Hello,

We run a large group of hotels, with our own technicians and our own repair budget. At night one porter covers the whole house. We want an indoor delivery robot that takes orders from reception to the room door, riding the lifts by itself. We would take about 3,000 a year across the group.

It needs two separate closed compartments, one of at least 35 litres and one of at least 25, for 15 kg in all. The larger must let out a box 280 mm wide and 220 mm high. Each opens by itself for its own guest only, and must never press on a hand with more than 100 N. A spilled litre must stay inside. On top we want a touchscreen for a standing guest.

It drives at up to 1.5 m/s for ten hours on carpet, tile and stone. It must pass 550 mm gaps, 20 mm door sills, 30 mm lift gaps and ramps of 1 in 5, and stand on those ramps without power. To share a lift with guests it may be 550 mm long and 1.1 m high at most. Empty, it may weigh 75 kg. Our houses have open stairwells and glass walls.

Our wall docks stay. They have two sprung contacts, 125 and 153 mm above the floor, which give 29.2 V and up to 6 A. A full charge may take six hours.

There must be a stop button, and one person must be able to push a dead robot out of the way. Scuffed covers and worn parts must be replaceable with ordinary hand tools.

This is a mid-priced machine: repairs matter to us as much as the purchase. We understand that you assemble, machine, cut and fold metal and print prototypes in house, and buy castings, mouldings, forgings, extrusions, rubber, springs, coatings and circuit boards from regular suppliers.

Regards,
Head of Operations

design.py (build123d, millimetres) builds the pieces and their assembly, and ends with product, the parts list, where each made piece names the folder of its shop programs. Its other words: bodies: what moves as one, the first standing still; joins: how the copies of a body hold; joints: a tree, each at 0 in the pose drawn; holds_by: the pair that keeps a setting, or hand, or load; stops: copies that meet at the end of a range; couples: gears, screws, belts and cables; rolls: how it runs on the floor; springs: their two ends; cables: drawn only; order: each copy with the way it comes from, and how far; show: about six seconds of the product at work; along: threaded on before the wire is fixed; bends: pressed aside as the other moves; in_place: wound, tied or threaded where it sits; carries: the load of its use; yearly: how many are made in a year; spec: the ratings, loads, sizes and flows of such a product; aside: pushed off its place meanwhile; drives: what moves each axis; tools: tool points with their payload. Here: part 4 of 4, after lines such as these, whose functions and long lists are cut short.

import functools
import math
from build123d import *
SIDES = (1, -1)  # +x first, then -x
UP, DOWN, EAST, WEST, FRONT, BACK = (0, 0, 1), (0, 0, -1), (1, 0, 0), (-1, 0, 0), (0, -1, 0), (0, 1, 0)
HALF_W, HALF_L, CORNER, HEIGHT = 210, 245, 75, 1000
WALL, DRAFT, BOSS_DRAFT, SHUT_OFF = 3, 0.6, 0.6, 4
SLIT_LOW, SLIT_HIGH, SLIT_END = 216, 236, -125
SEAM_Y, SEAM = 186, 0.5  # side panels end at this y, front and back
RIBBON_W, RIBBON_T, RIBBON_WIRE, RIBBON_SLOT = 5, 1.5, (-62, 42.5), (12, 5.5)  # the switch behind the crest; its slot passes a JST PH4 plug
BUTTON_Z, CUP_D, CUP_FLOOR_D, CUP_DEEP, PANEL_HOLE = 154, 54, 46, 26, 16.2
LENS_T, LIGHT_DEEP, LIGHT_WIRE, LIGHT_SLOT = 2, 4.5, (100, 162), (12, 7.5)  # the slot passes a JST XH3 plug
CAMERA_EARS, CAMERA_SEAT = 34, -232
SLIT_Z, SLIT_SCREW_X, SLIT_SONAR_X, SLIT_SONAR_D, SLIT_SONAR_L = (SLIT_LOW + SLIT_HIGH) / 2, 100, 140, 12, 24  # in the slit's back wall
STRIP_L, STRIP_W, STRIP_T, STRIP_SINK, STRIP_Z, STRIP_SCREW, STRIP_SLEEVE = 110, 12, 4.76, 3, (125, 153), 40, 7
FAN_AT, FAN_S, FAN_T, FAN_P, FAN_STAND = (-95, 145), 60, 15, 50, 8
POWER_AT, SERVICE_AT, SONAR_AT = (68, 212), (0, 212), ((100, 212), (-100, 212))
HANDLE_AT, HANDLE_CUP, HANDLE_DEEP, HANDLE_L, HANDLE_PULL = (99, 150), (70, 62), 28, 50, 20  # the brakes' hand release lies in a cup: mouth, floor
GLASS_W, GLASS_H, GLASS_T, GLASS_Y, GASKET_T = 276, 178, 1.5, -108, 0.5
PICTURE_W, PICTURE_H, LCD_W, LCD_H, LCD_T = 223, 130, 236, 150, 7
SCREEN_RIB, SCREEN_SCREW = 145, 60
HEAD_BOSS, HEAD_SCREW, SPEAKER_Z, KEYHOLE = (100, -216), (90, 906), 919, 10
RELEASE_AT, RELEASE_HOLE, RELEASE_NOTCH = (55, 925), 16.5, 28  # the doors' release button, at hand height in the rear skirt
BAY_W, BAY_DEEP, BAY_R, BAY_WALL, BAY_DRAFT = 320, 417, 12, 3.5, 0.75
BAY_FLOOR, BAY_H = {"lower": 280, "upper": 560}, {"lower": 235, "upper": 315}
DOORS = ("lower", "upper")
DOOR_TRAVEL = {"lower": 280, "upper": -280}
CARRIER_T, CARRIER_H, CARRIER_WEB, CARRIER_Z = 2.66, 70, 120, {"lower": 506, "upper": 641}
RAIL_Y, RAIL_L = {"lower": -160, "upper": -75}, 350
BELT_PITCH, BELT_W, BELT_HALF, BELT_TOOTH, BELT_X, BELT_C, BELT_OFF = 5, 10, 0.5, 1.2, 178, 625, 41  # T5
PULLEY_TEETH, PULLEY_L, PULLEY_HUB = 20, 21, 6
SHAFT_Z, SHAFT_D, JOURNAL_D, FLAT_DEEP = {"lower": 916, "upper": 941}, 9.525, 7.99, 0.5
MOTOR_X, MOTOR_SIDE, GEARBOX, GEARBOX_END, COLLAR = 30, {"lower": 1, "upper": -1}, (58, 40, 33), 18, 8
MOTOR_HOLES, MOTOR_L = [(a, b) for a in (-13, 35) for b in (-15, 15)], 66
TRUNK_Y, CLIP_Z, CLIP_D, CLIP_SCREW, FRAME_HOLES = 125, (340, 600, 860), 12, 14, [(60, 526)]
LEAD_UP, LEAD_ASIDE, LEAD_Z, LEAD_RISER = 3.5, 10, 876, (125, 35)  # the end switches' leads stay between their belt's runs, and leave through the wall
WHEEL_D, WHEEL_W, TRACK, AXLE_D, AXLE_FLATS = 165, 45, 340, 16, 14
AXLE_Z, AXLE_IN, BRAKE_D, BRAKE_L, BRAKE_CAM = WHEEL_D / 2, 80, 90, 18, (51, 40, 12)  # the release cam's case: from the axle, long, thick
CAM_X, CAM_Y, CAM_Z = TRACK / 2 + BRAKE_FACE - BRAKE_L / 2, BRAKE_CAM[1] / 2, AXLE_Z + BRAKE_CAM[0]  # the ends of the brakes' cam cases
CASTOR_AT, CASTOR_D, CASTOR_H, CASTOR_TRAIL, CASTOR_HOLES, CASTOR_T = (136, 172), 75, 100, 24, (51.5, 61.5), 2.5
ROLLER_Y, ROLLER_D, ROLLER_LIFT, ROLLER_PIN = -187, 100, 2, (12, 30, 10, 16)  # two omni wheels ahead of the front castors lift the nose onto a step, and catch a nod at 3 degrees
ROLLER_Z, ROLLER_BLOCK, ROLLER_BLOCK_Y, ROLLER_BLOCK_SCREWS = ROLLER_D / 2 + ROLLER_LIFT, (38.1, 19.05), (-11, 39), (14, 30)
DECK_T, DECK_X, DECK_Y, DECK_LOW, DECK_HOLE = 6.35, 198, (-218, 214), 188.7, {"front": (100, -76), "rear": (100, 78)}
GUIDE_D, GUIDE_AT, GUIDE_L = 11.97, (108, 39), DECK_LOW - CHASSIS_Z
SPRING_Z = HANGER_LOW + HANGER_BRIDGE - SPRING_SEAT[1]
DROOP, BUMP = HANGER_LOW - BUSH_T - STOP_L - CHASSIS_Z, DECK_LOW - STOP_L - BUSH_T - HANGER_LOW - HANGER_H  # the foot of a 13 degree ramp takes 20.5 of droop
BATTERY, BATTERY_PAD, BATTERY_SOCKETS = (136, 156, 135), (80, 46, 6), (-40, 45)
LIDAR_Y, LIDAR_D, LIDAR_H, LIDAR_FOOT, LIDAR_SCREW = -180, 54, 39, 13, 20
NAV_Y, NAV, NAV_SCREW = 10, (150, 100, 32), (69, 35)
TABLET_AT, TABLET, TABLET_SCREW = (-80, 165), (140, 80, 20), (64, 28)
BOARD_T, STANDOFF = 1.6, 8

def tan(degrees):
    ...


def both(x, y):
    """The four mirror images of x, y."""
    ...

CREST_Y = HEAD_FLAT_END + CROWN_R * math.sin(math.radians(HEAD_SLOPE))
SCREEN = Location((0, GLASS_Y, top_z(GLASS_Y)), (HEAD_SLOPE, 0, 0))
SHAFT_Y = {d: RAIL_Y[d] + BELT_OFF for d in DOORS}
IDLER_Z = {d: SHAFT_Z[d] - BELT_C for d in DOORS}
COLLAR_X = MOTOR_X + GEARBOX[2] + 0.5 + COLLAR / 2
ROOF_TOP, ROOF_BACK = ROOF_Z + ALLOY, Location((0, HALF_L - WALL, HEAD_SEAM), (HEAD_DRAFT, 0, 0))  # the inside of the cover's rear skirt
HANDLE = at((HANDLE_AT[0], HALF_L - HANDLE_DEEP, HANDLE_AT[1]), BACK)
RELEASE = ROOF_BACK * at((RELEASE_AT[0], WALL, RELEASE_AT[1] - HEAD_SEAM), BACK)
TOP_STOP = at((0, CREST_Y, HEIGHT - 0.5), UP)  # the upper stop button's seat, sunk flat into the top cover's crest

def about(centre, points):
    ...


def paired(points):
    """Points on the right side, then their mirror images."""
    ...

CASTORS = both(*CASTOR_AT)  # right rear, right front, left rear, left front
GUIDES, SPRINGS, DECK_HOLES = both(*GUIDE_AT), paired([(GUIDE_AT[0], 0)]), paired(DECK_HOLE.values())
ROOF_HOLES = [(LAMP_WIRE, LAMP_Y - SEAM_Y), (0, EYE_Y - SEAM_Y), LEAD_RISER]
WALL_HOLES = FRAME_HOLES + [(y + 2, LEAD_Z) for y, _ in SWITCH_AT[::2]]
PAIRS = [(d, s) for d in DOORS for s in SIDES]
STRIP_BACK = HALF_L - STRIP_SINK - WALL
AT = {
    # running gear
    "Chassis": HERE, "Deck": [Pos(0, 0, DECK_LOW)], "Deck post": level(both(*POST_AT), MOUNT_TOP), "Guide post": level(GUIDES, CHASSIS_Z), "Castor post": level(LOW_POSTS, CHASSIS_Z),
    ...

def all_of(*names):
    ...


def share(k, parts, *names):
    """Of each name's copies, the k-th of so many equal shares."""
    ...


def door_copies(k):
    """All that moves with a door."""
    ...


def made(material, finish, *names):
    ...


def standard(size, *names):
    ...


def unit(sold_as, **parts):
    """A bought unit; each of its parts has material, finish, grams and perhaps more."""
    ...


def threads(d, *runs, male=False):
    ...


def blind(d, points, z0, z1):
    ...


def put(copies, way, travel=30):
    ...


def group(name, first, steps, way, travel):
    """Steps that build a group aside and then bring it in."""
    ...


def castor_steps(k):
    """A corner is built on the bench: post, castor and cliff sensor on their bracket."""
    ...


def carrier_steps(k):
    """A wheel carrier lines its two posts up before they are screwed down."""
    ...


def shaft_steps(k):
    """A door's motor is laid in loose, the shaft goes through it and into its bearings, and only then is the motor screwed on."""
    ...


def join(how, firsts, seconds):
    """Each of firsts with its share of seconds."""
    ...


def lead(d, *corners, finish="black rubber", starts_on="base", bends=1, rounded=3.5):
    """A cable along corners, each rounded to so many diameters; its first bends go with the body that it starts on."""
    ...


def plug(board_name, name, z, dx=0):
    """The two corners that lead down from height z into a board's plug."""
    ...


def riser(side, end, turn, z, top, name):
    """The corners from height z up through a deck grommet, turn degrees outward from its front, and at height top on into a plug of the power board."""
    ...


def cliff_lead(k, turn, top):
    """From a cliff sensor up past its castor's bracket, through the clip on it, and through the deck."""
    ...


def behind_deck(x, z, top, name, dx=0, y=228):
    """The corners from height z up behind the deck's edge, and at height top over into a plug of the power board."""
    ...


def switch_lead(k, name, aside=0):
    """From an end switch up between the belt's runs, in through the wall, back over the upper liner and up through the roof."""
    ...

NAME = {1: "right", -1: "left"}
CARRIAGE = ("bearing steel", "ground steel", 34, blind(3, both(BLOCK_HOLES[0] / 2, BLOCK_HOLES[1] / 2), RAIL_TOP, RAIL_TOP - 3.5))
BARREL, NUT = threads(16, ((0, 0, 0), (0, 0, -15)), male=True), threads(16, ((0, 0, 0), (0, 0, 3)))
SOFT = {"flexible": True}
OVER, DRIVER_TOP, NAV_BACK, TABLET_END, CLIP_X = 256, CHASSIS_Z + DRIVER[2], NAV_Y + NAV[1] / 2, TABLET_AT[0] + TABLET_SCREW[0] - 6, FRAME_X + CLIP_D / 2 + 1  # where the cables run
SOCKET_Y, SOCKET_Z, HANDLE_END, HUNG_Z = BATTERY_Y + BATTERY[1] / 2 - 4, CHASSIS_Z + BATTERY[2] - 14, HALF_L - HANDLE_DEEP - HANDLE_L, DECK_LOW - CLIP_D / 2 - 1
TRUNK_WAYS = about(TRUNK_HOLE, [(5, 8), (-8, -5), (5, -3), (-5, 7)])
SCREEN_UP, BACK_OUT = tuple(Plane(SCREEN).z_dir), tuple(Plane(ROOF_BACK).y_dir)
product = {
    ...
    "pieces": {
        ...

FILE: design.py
        "Droop stop": {"folder": "bump_stop", "material": "rubber", "finish": "black rubber"},
        **made("foam", "black foam", "Battery pad", "Screen gasket"),
        **made("mild steel S235", "black paint", "Chassis", "Deck"),
        **made("mild steel S235", "zinc steel", "Idler plate", "Roller block", "Castor bracket", "Battery gate"),
        **made("structural steel S355", "zinc steel", "Axle clamp"),
        **made("aluminium 5052-H32", "white paint", "Right frame", "Left frame"),
        **made("galvanised steel DX51D", "zinc steel", "Battery strap", "Switch flag", "Shell bracket", "Slit bracket", "Cliff bracket", "Motor bracket", "Lower door carrier", "Upper door carrier", "Screen bar"),
        **made("aluminium 5052-H32", "aluminium", "Shelf", "Roof"),
        **made("aluminium 6061-T6", "aluminium", "Deck post", "Castor post", "Wheel carrier", "Shaft spacer"),
        **{name: {"folder": "castor_post", "material": "aluminium 6061-T6", "finish": "aluminium"} for name in ("Battery stop", "Spring guide")},
        **made("aluminium 6063-T6", "aluminium", "Lower slider", "Upper slider", "Belt clamp"),
        **made("steel C45", "chrome", "Guide post"),
        **made("spring steel", "zinc steel", "Wheel spring"),
        **made("stainless steel 303", "stainless steel", "Cross shaft"),
        **made("brass C260", "nickel", "Charging strip"),
        **made("FR4", "green", "Power board", "Door board"),
        **standard("ISO7380 M8x12", "Castor screw, thread lock"),
        **standard("ISO7089 M4", "Strip washer"),
        **standard("CLINCH M4", "Shelf nut", "Roof nut", "Roof side nut", "Roof back nut", "Jamb nut", "Flange nut", "Cable clip nut", "Slit bracket nut"),
        **standard("CLINCH M3", "Standoff nut"),
        **standard("ISO7380 M6x25", "Lower post screw, thread lock", "Roller block screw, thread lock"),
        **standard("ISO7380 M6x20", "Castor bracket screw, thread lock", "Deck post screw, thread lock"),
        **standard("ISO7380 M6x16", "Upper post screw, thread lock", "Spring guide screw, thread lock", "Axle clamp screw, thread lock"),
        **standard("ISO7380 M5x8", "Strap screw", "Foot screw"),
        **standard("ISO7380 M5x16", "Gate screw"),
        **standard("ISO7380 M5x20", "Idler screw, thread lock"),
        **standard("ISO7380 M4x16", "Lower shell screw"),
        **standard("ISO7380 M4x6", "Navigation computer screw", "Shell bracket screw", "Slit bracket screw", "Idler plate screw, thread lock", "Door motor screw, thread lock"),
        **standard("ISO7380 M4x8", "Liner screw", "Rear cover screw", "Rear panel screw", "Rear shell screw", "Charging strip screw", "Driver screw, thread lock", "Shelf screw", "Roof screw", "Cable clip screw",
                   "Sill screw", "Motor bracket screw, thread lock", "Screen computer screw", "Side panel screw", "Upper shell screw", "Deck clip screw", "Leg screw, thread lock"),
        **standard("ISO7380 M3x6", "Power board screw", "Door board screw", "Cliff sensor screw", "Cliff bracket screw", "Door screw", "Screen screw"),
        **standard("ISO7380 M3x10", "Lidar screw", "Belt clamp screw, thread lock"),
        **standard("ISO7380 M3x8", "End switch screw"),
        **standard("ISO4762 M3x6", "Rail screw, thread lock"),
        **standard("ISO10642 M3x8", "Slider screw, thread lock"),
        **standard("ISO4026 M4x6", "Set screw, thread lock"),
        **standard("TAPPING 2.9x9.5", "Camera screw"),
        **standard("TAPPING 3.5x22", "Fan screw"),
        **standard("INSERT M4x6", "Shell insert", "Sill insert", "Cover insert", "Side panel insert"),
        **standard("INSERT M3x4", "Door insert"),
        **unit("brushless hub motor wheel 6.5 inch, 24 V 200 W, 10 N m, with Hall sensors, 1024-line encoder, two 6003 bearings and a spring-applied brake of 10 N m with cable release and release switch",
               Hub_stator=("steel and copper", "copper", 1450), Hub_rotor=("aluminium, steel ring and magnets", "black paint", 1200), Tyre=("rubber", "black rubber", 430),
               Hub_brake=("steel and copper", "zinc steel", 760), Hub_bearing_inner_ring=("bearing steel", "ground steel", 14), Hub_bearing_outer_ring=("bearing steel", "ground steel", 25)),
        **unit("quiet swivel castor, 75 x 25 polyurethane wheel, offset 24, plate 77 x 67, rated 75 kg", Castor_plate=("zinc steel", "zinc steel", 153), Castor_fork=("zinc steel", "zinc steel", 194), Castor_wheel=("TPU", "grey", 87)),
        **unit("flanged plain bush 12 x 14 x 15, flange 20, plastic", Upper_bush=("filled pa6 with solid lubricant", "dark grey plastic", 1.1), Lower_bush=("filled pa6 with solid lubricant", "dark grey plastic", 1.1)),
        **unit("double omni wheel 100 x 29, polyurethane barrels, bore 12, plain bearing, rated 75 kg", Step_roller=("TPU", "grey", 210)),
        **unit("shoulder screw 12 x 30, M10, ISO 7379, 12.9", **{"Roller screw, thread lock": ("alloy steel 12.9", "blackened steel", 49, threads(10, ((0, 0, 0), (0, 0, -ROLLER_PIN[3])), male=True))}),
        **unit("turn-to-lock T-handle control, M16 x 1, 20 mm stroke, with two Bowden cables of 5 mm", Release_housing=("zinc", "nickel", 45, BARREL), Release_handle=("steel and pa6", "yellow plastic", 25)),
        **unit("self-adhesive pressure ribbon switch 5 x 1.5, 600 long, four wires, 5 V", Bumper_switch=("PVC", "black rubber", 9, SOFT)),
        **unit("self-adhesive time-of-flight sensor, 8 x 8 zones, 90 degrees, 5 V, RS485, PH4 socket on its back", Bay_sensor=("ABS", "black plastic", 2)),
        **unit("lithium iron phosphate battery 25.6 V 24 Ah, with protection board, thermistor and RS485 charge gauge", Battery=("cells in an ABS case", "#2456a6 plastic", 5200)),
        **unit("two-channel servo driver for hub motors, 24 V, 15 A a channel and 30 A peak, separate logic supply, enable input, RS485", Wheel_driver=("aluminium", "black paint", 430)),
        **unit("fanless navigation computer with inertial sensor, 12 V 15 W", Navigation_computer=("aluminium", "aluminium", 620)),
        **unit("Android screen computer with Wi-Fi, 4G, lift radio and amplifier, 12 V 6 W", Screen_computer=("aluminium", "black paint", 260)),
        **unit("2D lidar scanner, 25 m, 5 V 2 W", Lidar_base=("aluminium", "black paint", 110, blind(3, both(LIDAR_SCREW, LIDAR_SCREW), 0, 6)), Lidar_head=("PC", "black plastic", 60)),
        **unit("depth camera, 87 x 58 degrees, USB, 5 V 2 W", Depth_camera=("aluminium", "black paint", 40)),
        **unit("infrared cliff sensor, 5 V, RS485", Cliff_sensor=("ABS", "black plastic", 6)),
        **unit("ultrasonic sensor M16 x 1, 5 V, RS485", Ultrasonic_sensor=("ABS", "black plastic", 10, BARREL)),
        **unit("ultrasonic sensor M12 x 1 with nut, 0.15 to 2 m, 5 V, RS485", Front_ultrasonic_sensor=("ABS", "black plastic", 5, threads(SLIT_SONAR_D, ((0, 0, 0), (0, 0, -15)), male=True)),
               Front_ultrasonic_sensor_nut=("pa6", "black plastic", 0.3, threads(SLIT_SONAR_D, ((0, 0, 0), (0, 0, 3))))),
        **unit("emergency stop button for a 16 mm hole, red 30 mm mushroom, hexagon nut, two NC contacts", Stop_button_body=("pa6", "black plastic", 9, BARREL),
               Stop_button_head=("pa6", "red plastic", 6), Stop_button_nut=("pa6", "grey plastic", 1, NUT)),
        **unit("panel push button switch 16 mm, latching, flush, 3 A", Power_button=("stainless steel 304", "stainless steel", 16, BARREL)),
        **unit("panel push button switch 16 mm, momentary, flush, 3 A", Release_button=("stainless steel 304", "stainless steel", 16, BARREL)),
        **unit("circular panel socket GX16, 4 pins", Service_socket=("zinc", "nickel", 12, BARREL)),
        **unit("panel nut M16 x 1, 19 across flats", Panel_nut=("nickel brass", "nickel", 2.4, NUT)),
        **unit("axial fan 60 x 60 x 15, 12 V 1.5 W, 28 m3/h", Fan_frame=("pbt, glass-filled", "black plastic", 24), Fan_rotor=("pbt, glass-filled", "dark grey plastic", 17)),
        **unit("insulated ring terminal M4, 1.5 to 2.5 mm2", Ring_terminal=("copper", "tin", 1)),
        **unit("side-bending LED strip, white and blue, 12 V 1.5 W, self-adhesive", Right_light_strip=("silicone", "white plastic", 3, SOFT)),
        **unit("side-bending LED strip, white and blue, 12 V 1.5 W, self-adhesive, left lead", Left_light_strip=("silicone", "white plastic", 3, SOFT)),
        **unit("LED light bar 240 long, 12 V 2 W, self-adhesive, PH2 socket on its back", Bay_lamp=("PC", "white plastic", 20)),
        **unit("10.1 inch LCD touchscreen with cover glass and code camera, 12 V 4 W", Screen_glass=("glass", "black", 75), Screen_camera=("glass", "#10142a plastic", 0.1),
               Screen_panel=("glass and steel", "#1f9c78 plastic", 380, blind(3, [(s * SCREEN_SCREW, 0) for s in SIDES], -GLASS_T - LCD_T, 5.5 - GLASS_T - LCD_T))),
        **unit("flat loudspeaker 36 mm, 8 ohm, 2 W", Speaker=("steel", "black steel", 9)),
        **unit("self-adhesive printed antenna 70 x 18, with lead", Antenna=("FR4", "black plastic", 2)),
        **unit("worm gear motor 58 x 40, 24 V 15 W, 50:1, 100 rpm, 0.65 N m, self-locking, hollow output, with encoder and suppression", Door_motor=("zinc and steel", "zinc steel", 390, blind(4, MOTOR_HOLES, 0, 6)),
               Door_motor_output=("steel", "steel", 38, threads(4, ((SHAFT_D / 2, 0, COLLAR_X - MOTOR_X), (10.5, 0, COLLAR_X - MOTOR_X))))),
        **unit(f"miniature profile rail 12 with standard carriage, {RAIL_L} long, 2.84 kN", Rail=("bearing steel", "ground steel", 228), Rail_carriage=CARRIAGE),
        **unit("stepped screw M4 x 6, shoulder 6 x 3, head 10", **{name: ("steel", "zinc steel", 2.2, threads(4, ((0, 0, 0), (0, 0, -6)), male=True)) for name in ("Cover_stud", "Side_panel_stud")}),
        **unit("mudguard washer 4.3 x 15 x 1.2", Cover_washer=("steel", "zinc steel", 1.5), Side_panel_washer=("steel", "zinc steel", 1.5)),
        **unit("plain brass spacer 4.3 x 7 x 3", Strip_sleeve=("brass", "brass", 0.6)),
        **unit("self-adhesive clip for a 3 mm lead, 10 x 10", Lead_clip=("pa6", "white plastic", 0.3), Cliff_lead_clip=("pa6", "white plastic", 0.3)),
        **unit("timing belt T5, 10 wide, endless, 1350 long, 270 teeth", Belt=("rubber", "black rubber", 32, SOFT)),
        **unit("timing pulley T5, 20 teeth, 10 mm belt, bore 8, set screw in line with a tooth gap", Pulley=("aluminium 6061", "aluminium", 34, threads(4, ((4, 0, PULLEY_HUB / 2), (11.5, 0, PULLEY_HUB / 2))))),
        **unit("toothed idler pulley T5, 20 teeth, 10 mm belt, on ball bearings, bore 5", Idler_bearing=("bearing steel", "ground steel", 9), Idler_wheel=("aluminium 6061", "aluminium", 25)),
        **unit("flanged ball bearing F688-2Z, 8 x 16 x 5", Shaft_bearing_inner_ring=("bearing steel", "ground steel", 1.5), Shaft_bearing_outer_ring=("bearing steel", "ground steel", 3)),
        **unit("flat inductive proximity switch 23 x 8, 2.5 mm, 12 V, NPN", End_switch=("PBT", "orange plastic", 4)),
        **unit("self-adhesive nylon brush strip, 9 mm bristles, 236 long", Slot_brush=("PA6", "black plastic", 3, SOFT)),
        **unit("brass board standoff M3, 8 high, with a 6 mm stud", **{name: ("brass", "brass", 1.8, {"threads": threads(3, ((0, 0, 0), (0, 0, -6)), male=True)["threads"] + blind(3, [(0, 0)], STANDOFF, STANDOFF - 6)["threads"]})
                                                                                     for name in ("Power_board_standoff", "Door_board_standoff")}),
        **unit("rubber grommet for a 20 mm hole, 20 x 16, 2.7 mm panel", Grommet=("rubber", "black rubber", 1.3, SOFT)),
        **unit("rubber grommet for a 35 mm hole, 35 x 28, 2.7 mm panel", Trunk_grommet=("rubber", "black rubber", 3, SOFT)),
        **unit("rubber grommet for a 35 mm hole, 35 x 28, 6.4 mm panel", Deck_grommet=("rubber", "black rubber", 4.5, SOFT)),
        **unit("nylon P-clip 12 mm, 10 wide, M4, black", Cable_clip=("pa6", "black plastic", 0.8, SOFT), Deck_clip=("pa6", "black plastic", 0.8, SOFT)),
    },
    "bodies": {
        "base": ["Chassis-1"],
        **{f"{NAME[s]} carrier": share(k, 2, "Wheel carrier", "Upper bush", "Lower bush", "Axle clamp", "Axle clamp screw, thread lock", "Hub stator", "Hub brake", "Hub bearing inner ring") for k, s in enumerate(SIDES)},
        **{f"{NAME[s]} roller": [f"Step roller-{k + 1}"] for k, s in enumerate(SIDES)},
        **{f"{NAME[s]} wheel": share(k, 2, "Hub rotor", "Tyre", "Hub bearing outer ring") for k, s in enumerate(SIDES)},
        **{f"castor {part} {k + 1}": [f"Castor {part}-{k + 1}"] for part in ("fork", "wheel") for k in range(4)},
        **{f"{d} door": door_copies(k) for k, d in enumerate(DOORS)},
        **{f"{d} shaft": share(k, 2, "Cross shaft", "Pulley", "Set screw, thread lock", "Door motor output", "Shaft bearing inner ring", "Shaft spacer") for k, d in enumerate(DOORS)},
        **{f"{d} {NAME[s]} idler": [f"Idler wheel-{k + 1}"] for k, (d, s) in enumerate(PAIRS)},
        "stop button": ["Stop button head-1"],
        "upper stop button": ["Stop button head-2"],
        "release handle": ["Release handle-1"],
    },
    "joins": [
        *join("press", ("Upper bush",), ("Wheel carrier",)), *join("press", ("Lower bush",), ("Wheel carrier",)),
        *join("press", ("Bump stop",), ("Guide post",)), *join("press", ("Droop stop",), ("Guide post",)),
        *join("press", ("Jamb nut",), ("Right frame", "Left frame")), *join("press", ("Flange nut",), ("Right frame", "Left frame")), *join("press", ("Cable clip nut",), ("Right frame",)),
        *join("press", ("Slit bracket nut",), ("Slit bracket",)), *join("press", ("Shelf nut",), ("Shelf",)), *join("press", ("Roof nut", "Roof side nut", "Roof back nut", "Standoff nut"), ("Roof",)),
        # the knurled inserts are melted in, not pressed cold
        *join("press", ("Shell insert",), ("Base front shell",)), *join("press", ("Sill insert",), ("Sill",)), *join("press", ("Cover insert",), ("Top cover",)),
        *join("press", ("Door insert",), ("Lower door", "Upper door")), *join("press", ("Side panel insert",), ("Right side panel", "Left side panel")),
        *join("press", ("Rail pad",), ("Rail",)), *join("glue", ("Shaft bearing outer ring",), all_of("Right frame", "Left frame") * 2),  # a weak retaining compound, which hand tools undo
        *join("glue", ("Right light strip", "Left light strip", "Right lens", "Left lens", "Camera window", "Bumper switch", "Bumper strip"), ("Base front shell",)),
        *join("glue", ("Antenna", "Screen gasket"), ("Top cover",)), *join("glue", ("Speaker",), ("Roof",)),
        *[pair for name in ("Bay lamp", "Bay sensor", "Bay rim") for pair in join("glue", (name,), ("Lower liner", "Upper liner"))],  # the rims with solvent cement, watertight
        *join("glue", ("Slot brush",), all_of("Right frame", "Left frame") * 2), *join("glue", ("Battery pad",), ("Battery gate",)),
        *join("glue", ("Screen glass",), ("Screen gasket",)), *join("glue", ("Lead clip",), ("Right frame",)), *join("glue", ("Cliff lead clip",), ("Castor bracket",)),
    ],
    "joints": [
        *[{"name": f"{NAME[s]} suspension", "type": "slide", "on": "base", "moves": f"{NAME[s]} carrier", "at": [s * GUIDE_AT[0], 0, AXLE_Z], "axis": UP, "range": [-DROOP, BUMP]} for s in SIDES],
        *[{"name": f"{NAME[s]} roller", "type": "hinge", "on": "base", "moves": f"{NAME[s]} roller", "at": [s * ROLLER_BLOCK[0] / 2, ROLLER_Y, ROLLER_Z], "axis": EAST} for s in SIDES],
        *[{"name": f"{NAME[s]} wheel", "type": "hinge", "on": f"{NAME[s]} carrier", "moves": f"{NAME[s]} wheel", "at": [s * TRACK / 2, 0, AXLE_Z], "axis": EAST} for s in SIDES],
        *[{"name": f"castor swivel {k + 1}", "type": "hinge", "on": "base", "moves": f"castor fork {k + 1}", "at": [x, y, CASTOR_H], "axis": UP} for k, (x, y) in enumerate(CASTORS)],
        *[{"name": f"castor wheel {k + 1}", "type": "hinge", "on": f"castor fork {k + 1}", "moves": f"castor wheel {k + 1}", "at": [x, y + CASTOR_TRAIL, CASTOR_D / 2], "axis": EAST} for k, (x, y) in enumerate(CASTORS)],
        *[{"name": f"{d} door", "type": "slide", "on": "base", "moves": f"{d} door", "at": [0, RAIL_Y[d], CARRIER_Z[d]], "axis": UP, "range": sorted((0, DOOR_TRAVEL[d]))} for d in DOORS],
        *[{"name": f"{d} shaft", "type": "hinge", "on": "base", "moves": f"{d} shaft", "at": [0, SHAFT_Y[d], SHAFT_Z[d]], "axis": EAST} for d in DOORS],
        *[{"name": f"{d} {NAME[s]} idler", "type": "hinge", "on": "base", "moves": f"{d} {NAME[s]} idler", "at": [s * BELT_X, SHAFT_Y[d], IDLER_Z[d]], "axis": EAST} for d, s in PAIRS],
        {"name": "stop button", "type": "slide", "on": "base", "moves": "stop button", "at": [0, -HALF_L, BUTTON_Z], "axis": BACK, "range": [0, 4]},
        {"name": "upper stop button", "type": "slide", "on": "base", "moves": "upper stop button", "at": [0, CREST_Y, HEIGHT], "axis": DOWN, "range": [0, 4]},
        {"name": "release handle", "type": "slide", "on": "base", "moves": "release handle", "at": list(HANDLE.position), "axis": BACK, "range": [0, HANDLE_PULL], "holds_by": ["Release housing-1", "Release handle-1"]},
    ],
    "stops": [
        *[{"joint": f"{NAME[s]} suspension", "at": end, "between": [f"{bush} bush-{2 * k + 1}", f"{stop} stop-{2 * k + 1}"]} for k, s in enumerate(SIDES) for end, bush, stop in ((-DROOP, "Lower", "Droop"), (BUMP, "Upper", "Bump"))],
        *[{"joint": f"{d} door", "at": end, "between": [f"Rail carriage-{2 * k + 1}", f"Rail pad-{4 * k + n + 1}"]} for k, d in enumerate(DOORS) for n, end in enumerate(sorted((0, DOOR_TRAVEL[d])))],
    ],
    "couples": [
        *[{"follows": f"{d} shaft", "drive": f"{d} door", "ratio": -360 / (PULLEY_TEETH * BELT_PITCH), "between": [f"Pulley-{k + 1}", f"Belt clamp-{k + 1}"], "belt": f"Belt-{k + 1}"} for k, (d, _) in enumerate(PAIRS)],
        *[{"follows": f"{d} {NAME[s]} idler", "drive": f"{d} shaft", "between": [f"Idler wheel-{k + 1}", f"Pulley-{k + 1}"], "belt": f"Belt-{k + 1}"} for k, (d, s) in enumerate(PAIRS)],
    ],
    "springs": [{"copy": f"Wheel spring-{k + 1}", "from": ["base", [*SPRINGS[k], DECK_LOW]], "to": [f"{NAME[s]} carrier", [*SPRINGS[k], SPRING_Z]]} for k, s in enumerate(SIDES)],
    "bends": [[f"Slot brush-{k + 1}", f"{d.title()} door carrier-1"] for k, (d, _) in enumerate(PAIRS)],
    "rolls": {"along": FRONT, "wheels": [[f"{NAME[s]} wheel", f"Tyre-{k + 1}"] for k, s in enumerate(SIDES)] + [[f"castor wheel {k + 1}", f"Castor wheel-{k + 1}"] for k in range(4)]},
    "drives": [
        *[{"joint": f"{NAME[s]} wheel", "by": [f"Hub stator-{k + 1}", f"Hub rotor-{k + 1}"], "rated": 10, "peak": 20, "speed": 1042, "brake": True} for k, s in enumerate(SIDES)],  # 1.5 m/s
        *[{"joint": f"{d} door", "by": [f"Door motor-{k + 1}", f"Door motor output-{k + 1}"], "rated": 41, "peak": 50, "speed": 130} for k, d in enumerate(DOORS)],  # the driver's current limit sets the peak
    ],
    "tools": [{"on": f"{d.title()} liner-1", "at": [0, 0, BAY_FLOOR[d] + SEAM_Y * tan(BAY_DRAFT)], "payload_kg": 7.5} for d in DOORS],  # 15 kg in all
    "carries": [{"on": [f"{d.title()} liner-1"], "newtons": 150} for d in DOORS],
    # Rails:  25.6 V, 25 A, from the battery through the power board's main fuse.
    #         25.6 V switched rail, 3 A, behind a fuse and the power button: both converters, the wheel driver's logic and, through both stop buttons, the stop relay's coil and the brakes.
    #         25.6 V drive rail, 20 A, behind the stop relay: the wheel driver's bridges and, by a 3 A fuse and the trunk, the door bridges. It is precharged and measured.
    #         12 V, 3 A, on the power board: navigation computer, lights, fan. 12 V, 3 A, on the door board: screen computer, screen, bay lamps, end switches.
    #         5 V, 0.5 A, on each board: controller, RS485, door encoders, cliff, bay and ultrasonic sensors. Lidar and camera take 5 V from the computer's USB.
    # Hub motors, with their Hall sensors and encoders: the wheel driver's two channels, one cable each. Their brakes: the power board, 0.4 A each to lift, half the voltage to hold.
    # Stop buttons, in series: one contact of each drops the relay and the brakes, the other takes away the wheel driver's enable and tells the controller.
    # Release handle: it lifts both brakes by cable, with no current, and locks out. The brakes' release switches lie in the enable's loop, so a freed robot can't drive.
    # Release button: while it is held it feeds the controllers and, past the stop relay, the door bridges, so that a door backs off what it holds, even with the robot switched off. The brakes stay on.
    # Door motors and encoders: the door board's two bridges. A door stands while its bay sensor sees a hand, creeps the last 30 mm, and turns back when its current rises.
    # End switches, bay sensors and bay lamps: the door board. Lights, fan, buttons, bumper and sensors of the base: the power board.
    # Stairs: the depth camera sees the floor from 350 ahead of the nose. Without that view, near mapped stairs, on ramps and backward, the robot keeps to 0.3 m/s.
    #         On the level it then stops in 35 mm. The cliff sensors meet the floor 98 beyond the leading castors, and 50 before these have swung round.
    # Glass: ultrasonic sensors see it, two in the slit and two at the back. Close to an obstacle the robot creeps at 0.03 m/s, and stops within the bumper's 2 mm.
    # Charging strips: 29.2 V, 6 A, about four hours while the navigation computer sleeps. An ideal diode keeps them dead off the dock; the battery's own gauge reports the charge.
    # The plugs at the ends of the leads, and the spare lead that lets a cover be laid aside, are not drawn
    "cables": [
        lead(7, (BATTERY_SOCKETS[0], SOCKET_Y, SOCKET_Z), *behind_deck(BATTERY_SOCKETS[0], SOCKET_Z, OVER + 8, "battery", y=234), finish="red plastic"),
        lead(3, (BATTERY_SOCKETS[1], SOCKET_Y, SOCKET_Z), *behind_deck(BATTERY_SOCKETS[1], SOCKET_Z, 232, "gauge"), finish="grey plastic"),
        lead(7, (-30, -48, DRIVER_TOP), (-30, -48, 163), *riser(-1, "front", 180, 163, OVER + 8, "drive"), finish="red plastic"),
        lead(4, (-30, -72, DRIVER_TOP), (-30, -72, 168), *riser(-1, "front", 285, 168, OVER - 2, "bus"), finish="grey plastic"),
        *[lead(6, (s * AXLE_IN, 0, AXLE_Z), (s * 57, 0, AXLE_Z), (s * 57, 0, 150), (s * 12, 0, 150), (s * 12, 0, DRIVER_TOP), starts_on=f"{NAME[s]} carrier") for s in SIDES],
        *[lead(3, (s * CAM_X, -s * CAM_Y, CAM_Z), (s * CAM_X, -s * 75, CAM_Z), *riser(s, end, 100, CAM_Z, top, f"{NAME[s]} brake"), starts_on=f"{NAME[s]} carrier", bends=0)
          for s, end, top in ((1, "front", OVER - 4), (-1, "rear", OVER + 15))],
        # the release cables: the left one sweeps round ahead of both carriers
        lead(5, (CAM_X, CAM_Y, CAM_Z), (CAM_X, 85, CAM_Z), (HANDLE_AT[0], HANDLE_END - 25, HANDLE_AT[1] - 3), (HANDLE_AT[0], HANDLE_END, HANDLE_AT[1] - 3), starts_on="right carrier", bends=0, rounded=10),
        lead(5, (-CAM_X, -CAM_Y, CAM_Z), (-CAM_X, -130, CAM_Z), (CAM_X, -130, CAM_Z + 12), (CAM_X, -40, HUNG_Z), (CAM_X, 75, HUNG_Z),
             (HANDLE_AT[0], HANDLE_END - 25, HANDLE_AT[1] + 3), (HANDLE_AT[0], HANDLE_END, HANDLE_AT[1] + 3), starts_on="left carrier", bends=0, rounded=10),
        lead(4, (3, -185, BUTTON_Z + 4), (3, -165, BUTTON_Z + 4), *riser(1, "front", 270, 165, OVER - 16, "stop"), finish="yellow plastic"),
        lead(3, (RIBBON_WIRE[0], -HALF_L, RIBBON_WIRE[1]), (RIBBON_WIRE[0], -229, RIBBON_WIRE[1]), (RIBBON_WIRE[0], -229, 172), *riser(-1, "front", 330, 172, OVER + 3, "bumper")),
        *[lead(3, (s * LIGHT_WIRE[0], LIGHT_DEEP - HALF_L, LIGHT_WIRE[1]), (s * LIGHT_WIRE[0], -205, LIGHT_WIRE[1]), *riser(s, "front", 10, LIGHT_WIRE[1] + 12, OVER - 8, f"{NAME[s]} light")) for s in SIDES],
        cliff_lead(0, 175, OVER - 20), cliff_lead(1, 55, OVER - 12), cliff_lead(2, 170, OVER - 20), cliff_lead(3, 55, OVER - 18),
        *[lead(3, (s * SLIT_SONAR_X, SLIT_END - WALL + SLIT_SONAR_L, SLIT_Z), (s * SLIT_SONAR_X, -30, SLIT_Z), (s * 120, 0, 233), *plug("power", "front sonar", 233, 2 * s)) for s in SIDES],
        *[lead(4, (x, NAV_BACK, 212), (x, 80, 212), (x, 80, 244), *plug("power", name, 244), finish=colour) for x, name, colour in ((20, "computer", "red plastic"), (5, "link", "grey plastic"))],
        lead(4, (SERVICE_AT[0], HALF_L - 20, SERVICE_AT[1]), (SERVICE_AT[0], 209, SERVICE_AT[1]), (SERVICE_AT[0], 209, 244), (-10, 80, 244), (-10, 80, 212), (-10, NAV_BACK, 212)),
        lead(3, (0, LIDAR_Y + LIDAR_D / 2 + 1, 202), (0, NAV_Y - NAV[1] / 2, 202)),
        lead(3, (22, CAMERA_SEAT + 8, 201), (22, -213, 201), (45, -213, 201), (45, NAV_Y - NAV[1] / 2, 203)),
        *[lead(3, (x, HALF_L - 22, z), *behind_deck(x, z, 236, "sonar", x / 50, 210)) for x, z in SONAR_AT],
        lead(3, (POWER_AT[0], HALF_L - 26, POWER_AT[1]), *behind_deck(*POWER_AT, 250, "switch", y=207)),
        *[lead(3, (18.3 - STRIP_SCREW, STRIP_BACK - 2.5, z), (20 + dx, STRIP_BACK - 2.5, z), *behind_deck(20 + dx, 180, 240, "charge", dx), finish=colour) for z, dx, colour in zip(STRIP_Z, (2.5, -2.5), ("black rubber", "red plastic"))],
        lead(2.5, (FAN_AT[0] + FAN_S / 2, 228, 160), *behind_deck(-54, 160, 230, "fan")),
        # the trunk: power and RS485 to the door board, Ethernet between the computers, the release button's pair, and the upper stop button's two pairs
        lead(5.5, *plug("power", "trunk", TRUNK_WAYS[0][1])[::-1], (190, *TRUNK_WAYS[0]), (190, TRUNK_Y + 2.8, 275), (CLIP_X, TRUNK_Y + 2.8, 315), (CLIP_X, TRUNK_Y + 2.8, 958), *plug("door", "trunk", 958)),
        lead(5, (40, NAV_BACK, 212), (40, 96, 212), (115, 96, 214), (145, *TRUNK_WAYS[1]), (187, *TRUNK_WAYS[1]), (187, 112, 270), (CLIP_X, TRUNK_Y - 2.8, 310), (CLIP_X, TRUNK_Y - 2.8, 964),
             (40, 165, 964), (15, 165, 902), (TABLET_END, 165, 902), finish="blue plastic"),
        lead(3, *plug("power", "release", TRUNK_WAYS[2][1])[::-1], (130, *TRUNK_WAYS[2]), (197, *TRUNK_WAYS[2]), (197, TRUNK_Y, 275), (CLIP_X + 4.2, TRUNK_Y, 320), (CLIP_X + 4.2, TRUNK_Y, 900),
             (CLIP_X, TRUNK_Y + 14, 950), (RELEASE_AT[0], 185, 950), (RELEASE * Pos(0, 0, -42)).position, (RELEASE * Pos(0, 0, -26)).position),
        lead(3, *plug("power", "upper stop", TRUNK_WAYS[3][1])[::-1], (130, *TRUNK_WAYS[3]), (181, *TRUNK_WAYS[3]), (CLIP_X - 4.2, TRUNK_Y, 300), (CLIP_X - 4.2, TRUNK_Y, 945),
             (140, 147, 945), (3, CREST_Y + 4, 945), (3, CREST_Y + 4, HEIGHT - 34.5), finish="yellow plastic"),
        switch_lead(0, "lower shut", LEAD_ASIDE), switch_lead(1, "lower open"), switch_lead(2, "upper shut"), switch_lead(3, "upper open", LEAD_ASIDE),
        # a bight in each of these lets the lower liner come out far enough to pull their plugs
        *[lead(3, (x, y, 517), (x, y, 531), (x, -80, 531), (x - 55, -80, 531), (x - 55, -40, 531), (x, -40, 531), (x, hy, hz), (180, hy, hz), (180, hy, 560), (171, hy, 600), (171, hy, 955), *plug("door", name, 955))
          for (x, y), (hy, hz), name in zip(ROOF_HOLES, about(FRAME_HOLES[0], paired([(-2, 0)])), ("lower lamp", "lower eye"))],
        lead(3, (*ROOF_HOLES[0], 877), (*ROOF_HOLES[0], 928), *plug("door", "upper lamp", 928)),
        lead(3, (*ROOF_HOLES[1], 877), (*ROOF_HOLES[1], 905), (90, ROOF_HOLES[1][1], 905), (90, 10, 905), (85, 50, 930), *plug("door", "upper eye", 930)),
        lead(4, (46.5, -13, 916), (46.5, 10, 916), (72, 35, 935), *plug("door", "lower motor", 935)),
        lead(4, (-46.5, 72, 941), (-46.5, 90, 941), (10, 90, 941), *plug("door", "upper motor", 941)),
        lead(4, (TABLET_END, 150, 902), (3, 150, 902), (15, 150, 934), *plug("door", "tablet", 934), finish="red plastic"),
        lead(4, (SCREEN * Pos(-90, LCD_H / 2, -6.5)).position, (-90, 30, 972), (-90, 90, 902), (-90, TABLET_AT[1] - TABLET[1] / 2, 902), finish="grey plastic"),
        lead(2.5, (AT["Speaker"][0] * Pos(0, 0, 5.5)).position, (0, 215, 919), (0, 182, 905), (TABLET_END, 182, 905)),
        *[lead(1.5, (p * Pos(0, 0, -0.8)).position, (p * Pos(0, 0, -8)).position, (15 * k - 80, 201, 960), (15 * k - 80, 201, ROOF_TOP + TABLET[2])) for k, p in enumerate(AT["Antenna"])],
    ],
    "order": [
        {"put": ["Chassis-1"]},
        put(all_of("Castor post", "Battery stop"), UP, 60), *carrier_steps(0), *carrier_steps(1), put("Lower post screw, thread lock", DOWN),
        put("Wheel driver", UP, 150), put("Driver screw, thread lock", UP), put("Battery strap", UP, 160), put("Strap screw", UP),
        *group("rollers", ["Roller block-1"], [put(share(k, 2, name), (s, 0, 0), 50) for k, s in enumerate(SIDES) for name in ("Step roller", "Roller screw, thread lock")], UP, 60),
        put("Roller block screw, thread lock", DOWN),
        *[step for k in range(4) for step in castor_steps(k)], put("Castor bracket screw, thread lock", UP),
        put("Wheel spring", UP, 100),  # with the wheels hanging, the deck's own weight closes the springs by their last 8 mm
        *group("deck", ["Deck-1"], [
            put("Deck grommet", UP), put("Spring guide", DOWN), put("Spring guide screw, thread lock", UP), put("Deck clip", DOWN), put("Deck clip screw", DOWN),
            put(all_of("Lidar base", "Lidar head"), UP), put("Lidar screw", DOWN), put("Navigation computer", UP), put("Navigation computer screw", UP),
            put("Power board standoff", UP), put("Power board", UP, 40), put("Power board screw", UP),
            *[step for k, s in enumerate(SIDES) for step in group(f"{NAME[s]} slit bracket", share(k, 2, "Slit bracket"), [put(share(k, 2, "Slit bracket nut"), BACK)], UP, 40)], put("Slit bracket screw", UP)], UP, 70),
        put("Upper post screw, thread lock", UP),
        *[step for k, s in enumerate(SIDES) for out in [(s, 0, 0)] for mine in [lambda *names: share(k, 4, *names) + share(k + 2, 4, *names)] for step in group(f"{NAME[s]} wall", [f"{NAME[s].title()} frame-1"], [
            put(share(k, 2, "Jamb nut"), BACK), put(share(k, 2, "Flange nut"), FRONT), *[put(share(n, 4, "Rail", "Rail carriage"), out, 50) for n in (k, k + 2)],
            {**put(mine("Rail screw, thread lock"), out), "aside": {f"Rail carriage-{2 * n + k + 1}": [0, 0, math.copysign(27.5, DOOR_TRAVEL[d])] for n, d in enumerate(DOORS)}}, put(mine("Rail pad"), out),
            put(mine("Idler plate"), out, 50), put(mine("Idler plate screw, thread lock"), out), *[put(share(n, 4, "Idler bearing", "Idler wheel"), out, 50) for n in (k, k + 2)], put(mine("Idler screw, thread lock"), out), put(mine("Slot brush"), BACK, 5),
            *([put("Cable clip nut", WEST), put("Lead clip", out, 50), put("End switch", out, 50), put("End switch screw", out), put("Cable clip", out, 50), put("Cable clip screw", out), put(all_of("Grommet")[:len(WALL_HOLES)], out), put("Trunk grommet", out)] if s > 0 else [])], UP, 60)],
        put("Foot screw", UP),
        *[step for k, d in enumerate(DOORS) for step in group(f"{d} shelf", share(k, 2, "Shelf"), [put(share(2 * k + n, 4, "Shelf nut"), (-s, 0, 0)) for n, s in enumerate(SIDES)], BACK, 460)],
        *[put(share(k, 2, "Shelf screw"), (s, 0, 0)) for k, s in enumerate(SIDES)],

        *group("roof", ["Roof-1"], [
            put(all_of("Roof nut", "Standoff nut"), DOWN), *[put(share(k, 2, "Roof side nut"), (-s, 0, 0)) for k, s in enumerate(SIDES)], put("Roof back nut", [-v for v in BACK_OUT]),
            put(all_of("Grommet")[len(WALL_HOLES):], UP), put("Motor bracket", UP, 60), put("Motor bracket screw, thread lock", UP),
            put("Door board standoff", UP), put("Door board", UP, 70), put("Door board screw", UP), put("Screen computer", UP, 80), put("Screen computer screw", UP), put("Speaker", FRONT, 15)], UP, 80),
        *[put(share(k, 2, "Roof screw"), (s, 0, 0)) for k, s in enumerate(SIDES)],
        *shaft_steps(1), *shaft_steps(0),
        *[put(share(k, 4, name), (s, 0, 0), 45) for k, (_, s) in enumerate(PAIRS) for name in ("Shaft spacer", "Pulley")],
        put("Set screw, thread lock", UP), {"put": all_of("Belt"), "in_place": "wound"},  # the endless belts slip on from the side while the idlers are slack
        *[step for k, (d, s) in enumerate(PAIRS) for step in (put([f"{d.title()} slider-{k % 2 + 1}"], (s, 0, 0), 45), put(share(k, 4, "Slider screw, thread lock"), (s, 0, 0)), put(share(k, 4, "Belt clamp"), (s, 0, 0), 45))],
        put("Switch flag", EAST, 45), *[{"put": share(k, 4, "Belt clamp screw, thread lock"), "path": [[0, 12, 0], [s * 40, 0, 0]]} for k, (_, s) in enumerate(PAIRS)],
        *[step for k, d in enumerate(DOORS) for step in group(f"{d} bay", [f"{d.title()} liner-1"], [put(share(k, 2, "Bay lamp", "Bay sensor"), DOWN), put(share(k, 2, "Bay rim"), FRONT)], FRONT, 500)], put("Liner screw", FRONT),
        *group("sill", ["Sill-1"], [put("Sill insert", BACK)], FRONT, 130), *[{"put": share(k, 2, "Sill screw"), "path": [[0, 85, 0], [s * 50, 0, 0]]} for k, s in enumerate(SIDES)],
        *[step for k, d in enumerate(DOORS) for step in (
            *group(f"{d} door leaf", [f"{d.title()} door-1"], [put(share(k, 2, "Door insert"), BACK), put(f"{d.title()} door carrier", BACK, 60), put(share(k, 2, "Door screw"), BACK)], FRONT, 200),
            *[put(share(2 * k + n, 4, "Leg screw, thread lock"), (s, 0, 0)) for n, s in enumerate(SIDES)])],
        put("Battery", BACK, 200), *group("gate", ["Battery gate-1"], [put("Battery pad", FRONT)], BACK, 40), put("Gate screw", BACK),
        *group("back of the base", ["Base rear shell-1"], [
            put("Charging strip", BACK), put("Strip sleeve", FRONT, 60), put(all_of("Ring terminal", "Strip washer"), FRONT, 60), put("Charging strip screw", FRONT), put(all_of("Fan frame", "Fan rotor"), FRONT, 60), put("Fan screw", FRONT),
            put(all_of("Power button", "Service socket", "Ultrasonic sensor"), BACK), put(all_of("Release housing", "Release handle"), BACK, 80), put(all_of("Panel nut")[1:], FRONT, 60)], BACK, 80),
        put("Rear shell screw", BACK, 35),  # the release cables are hooked to the brakes now, while the sides are open
        *[step for k, s in enumerate(SIDES) for step in (
            {"group": f"{NAME[s]} side", "steps": [{"put": [f"{NAME[s].title()} side panel-1"]}, *[put(share(k, 2, f"Side panel {part}"), (-s, 0, 0)) for part in ("insert", "washer", "stud")]]},
            {"put": [f"@{NAME[s]} side"], "path": [[0, 0, KEYHOLE], [s * 60, 0, 0]]}, put(share(k, 2, "Side panel screw"), (-s, 0, 0), 10))],
        {"group": "head", "steps": [
            {"put": ["Top cover-1"]}, put("Cover insert", DOWN), put("Cover washer", DOWN), put("Cover stud", DOWN), put("Screen gasket", SCREEN_UP), put(all_of("Screen glass", "Screen panel", "Screen camera"), SCREEN_UP, 50),
            put("Screen bar", DOWN, 90), put("Screen screw", [-v for v in SCREEN_UP]), put("Antenna", DOWN, 110), put(["Stop button body-2", "Stop button head-2"], UP, 50), put(["Stop button nut-2"], DOWN, 110), put("Release button", BACK_OUT), put(["Panel nut-1"], [-v for v in BACK_OUT])]},
        {"put": ["@head"], "path": [[0, KEYHOLE, 0], [0, 0, 120]]}, put("Rear cover screw", BACK_OUT),
        put("Rear panel", BACK, 70), put("Rear panel screw", BACK, 35),
        # the front shell comes off by itself: two screws through the slit, two from below
        *group("front of the base", ["Base front shell-1"], [
            put("Shell insert", BACK), put("Shell bracket", BACK, 110), put("Shell bracket screw", BACK),
            put(all_of("Right light strip", "Left light strip"), FRONT, 60), put(all_of("Right lens", "Left lens"), FRONT, 60), put("Camera window", FRONT),
            put(["Stop button body-1", "Stop button head-1"], FRONT, 50), put(["Stop button nut-1"], BACK, 100), put("Front ultrasonic sensor", FRONT), put("Front ultrasonic sensor nut", BACK),
            put("Depth camera", BACK, 130), put("Camera screw", BACK), put("Bumper switch", FRONT, 130), put("Bumper strip", DOWN)], FRONT, 150),
        put("Upper shell screw", FRONT, 130), put("Lower shell screw", DOWN),
    ],
    "show": [
        {"move": {"roll": 400}, "seconds": 1.5}, {"light": True, "seconds": 0.3},
        {"move": {"upper door": DOOR_TRAVEL["upper"]}, "seconds": 1.5}, {"move": {"upper door": 0}, "seconds": 1},
        {"move": {"lower door": DOOR_TRAVEL["lower"]}, "seconds": 1.5}, {"move": {"lower door": 0}, "seconds": 1}, {"move": {"roll": 0}, "seconds": 1},
    ],
    "spec": {"size": [2 * HALF_W, 2 * HALF_L, TOP_STOP.position.Z + 27], "grams": 63000, "volts": 25.6, "watts": 60, "run_hours": 10},
}
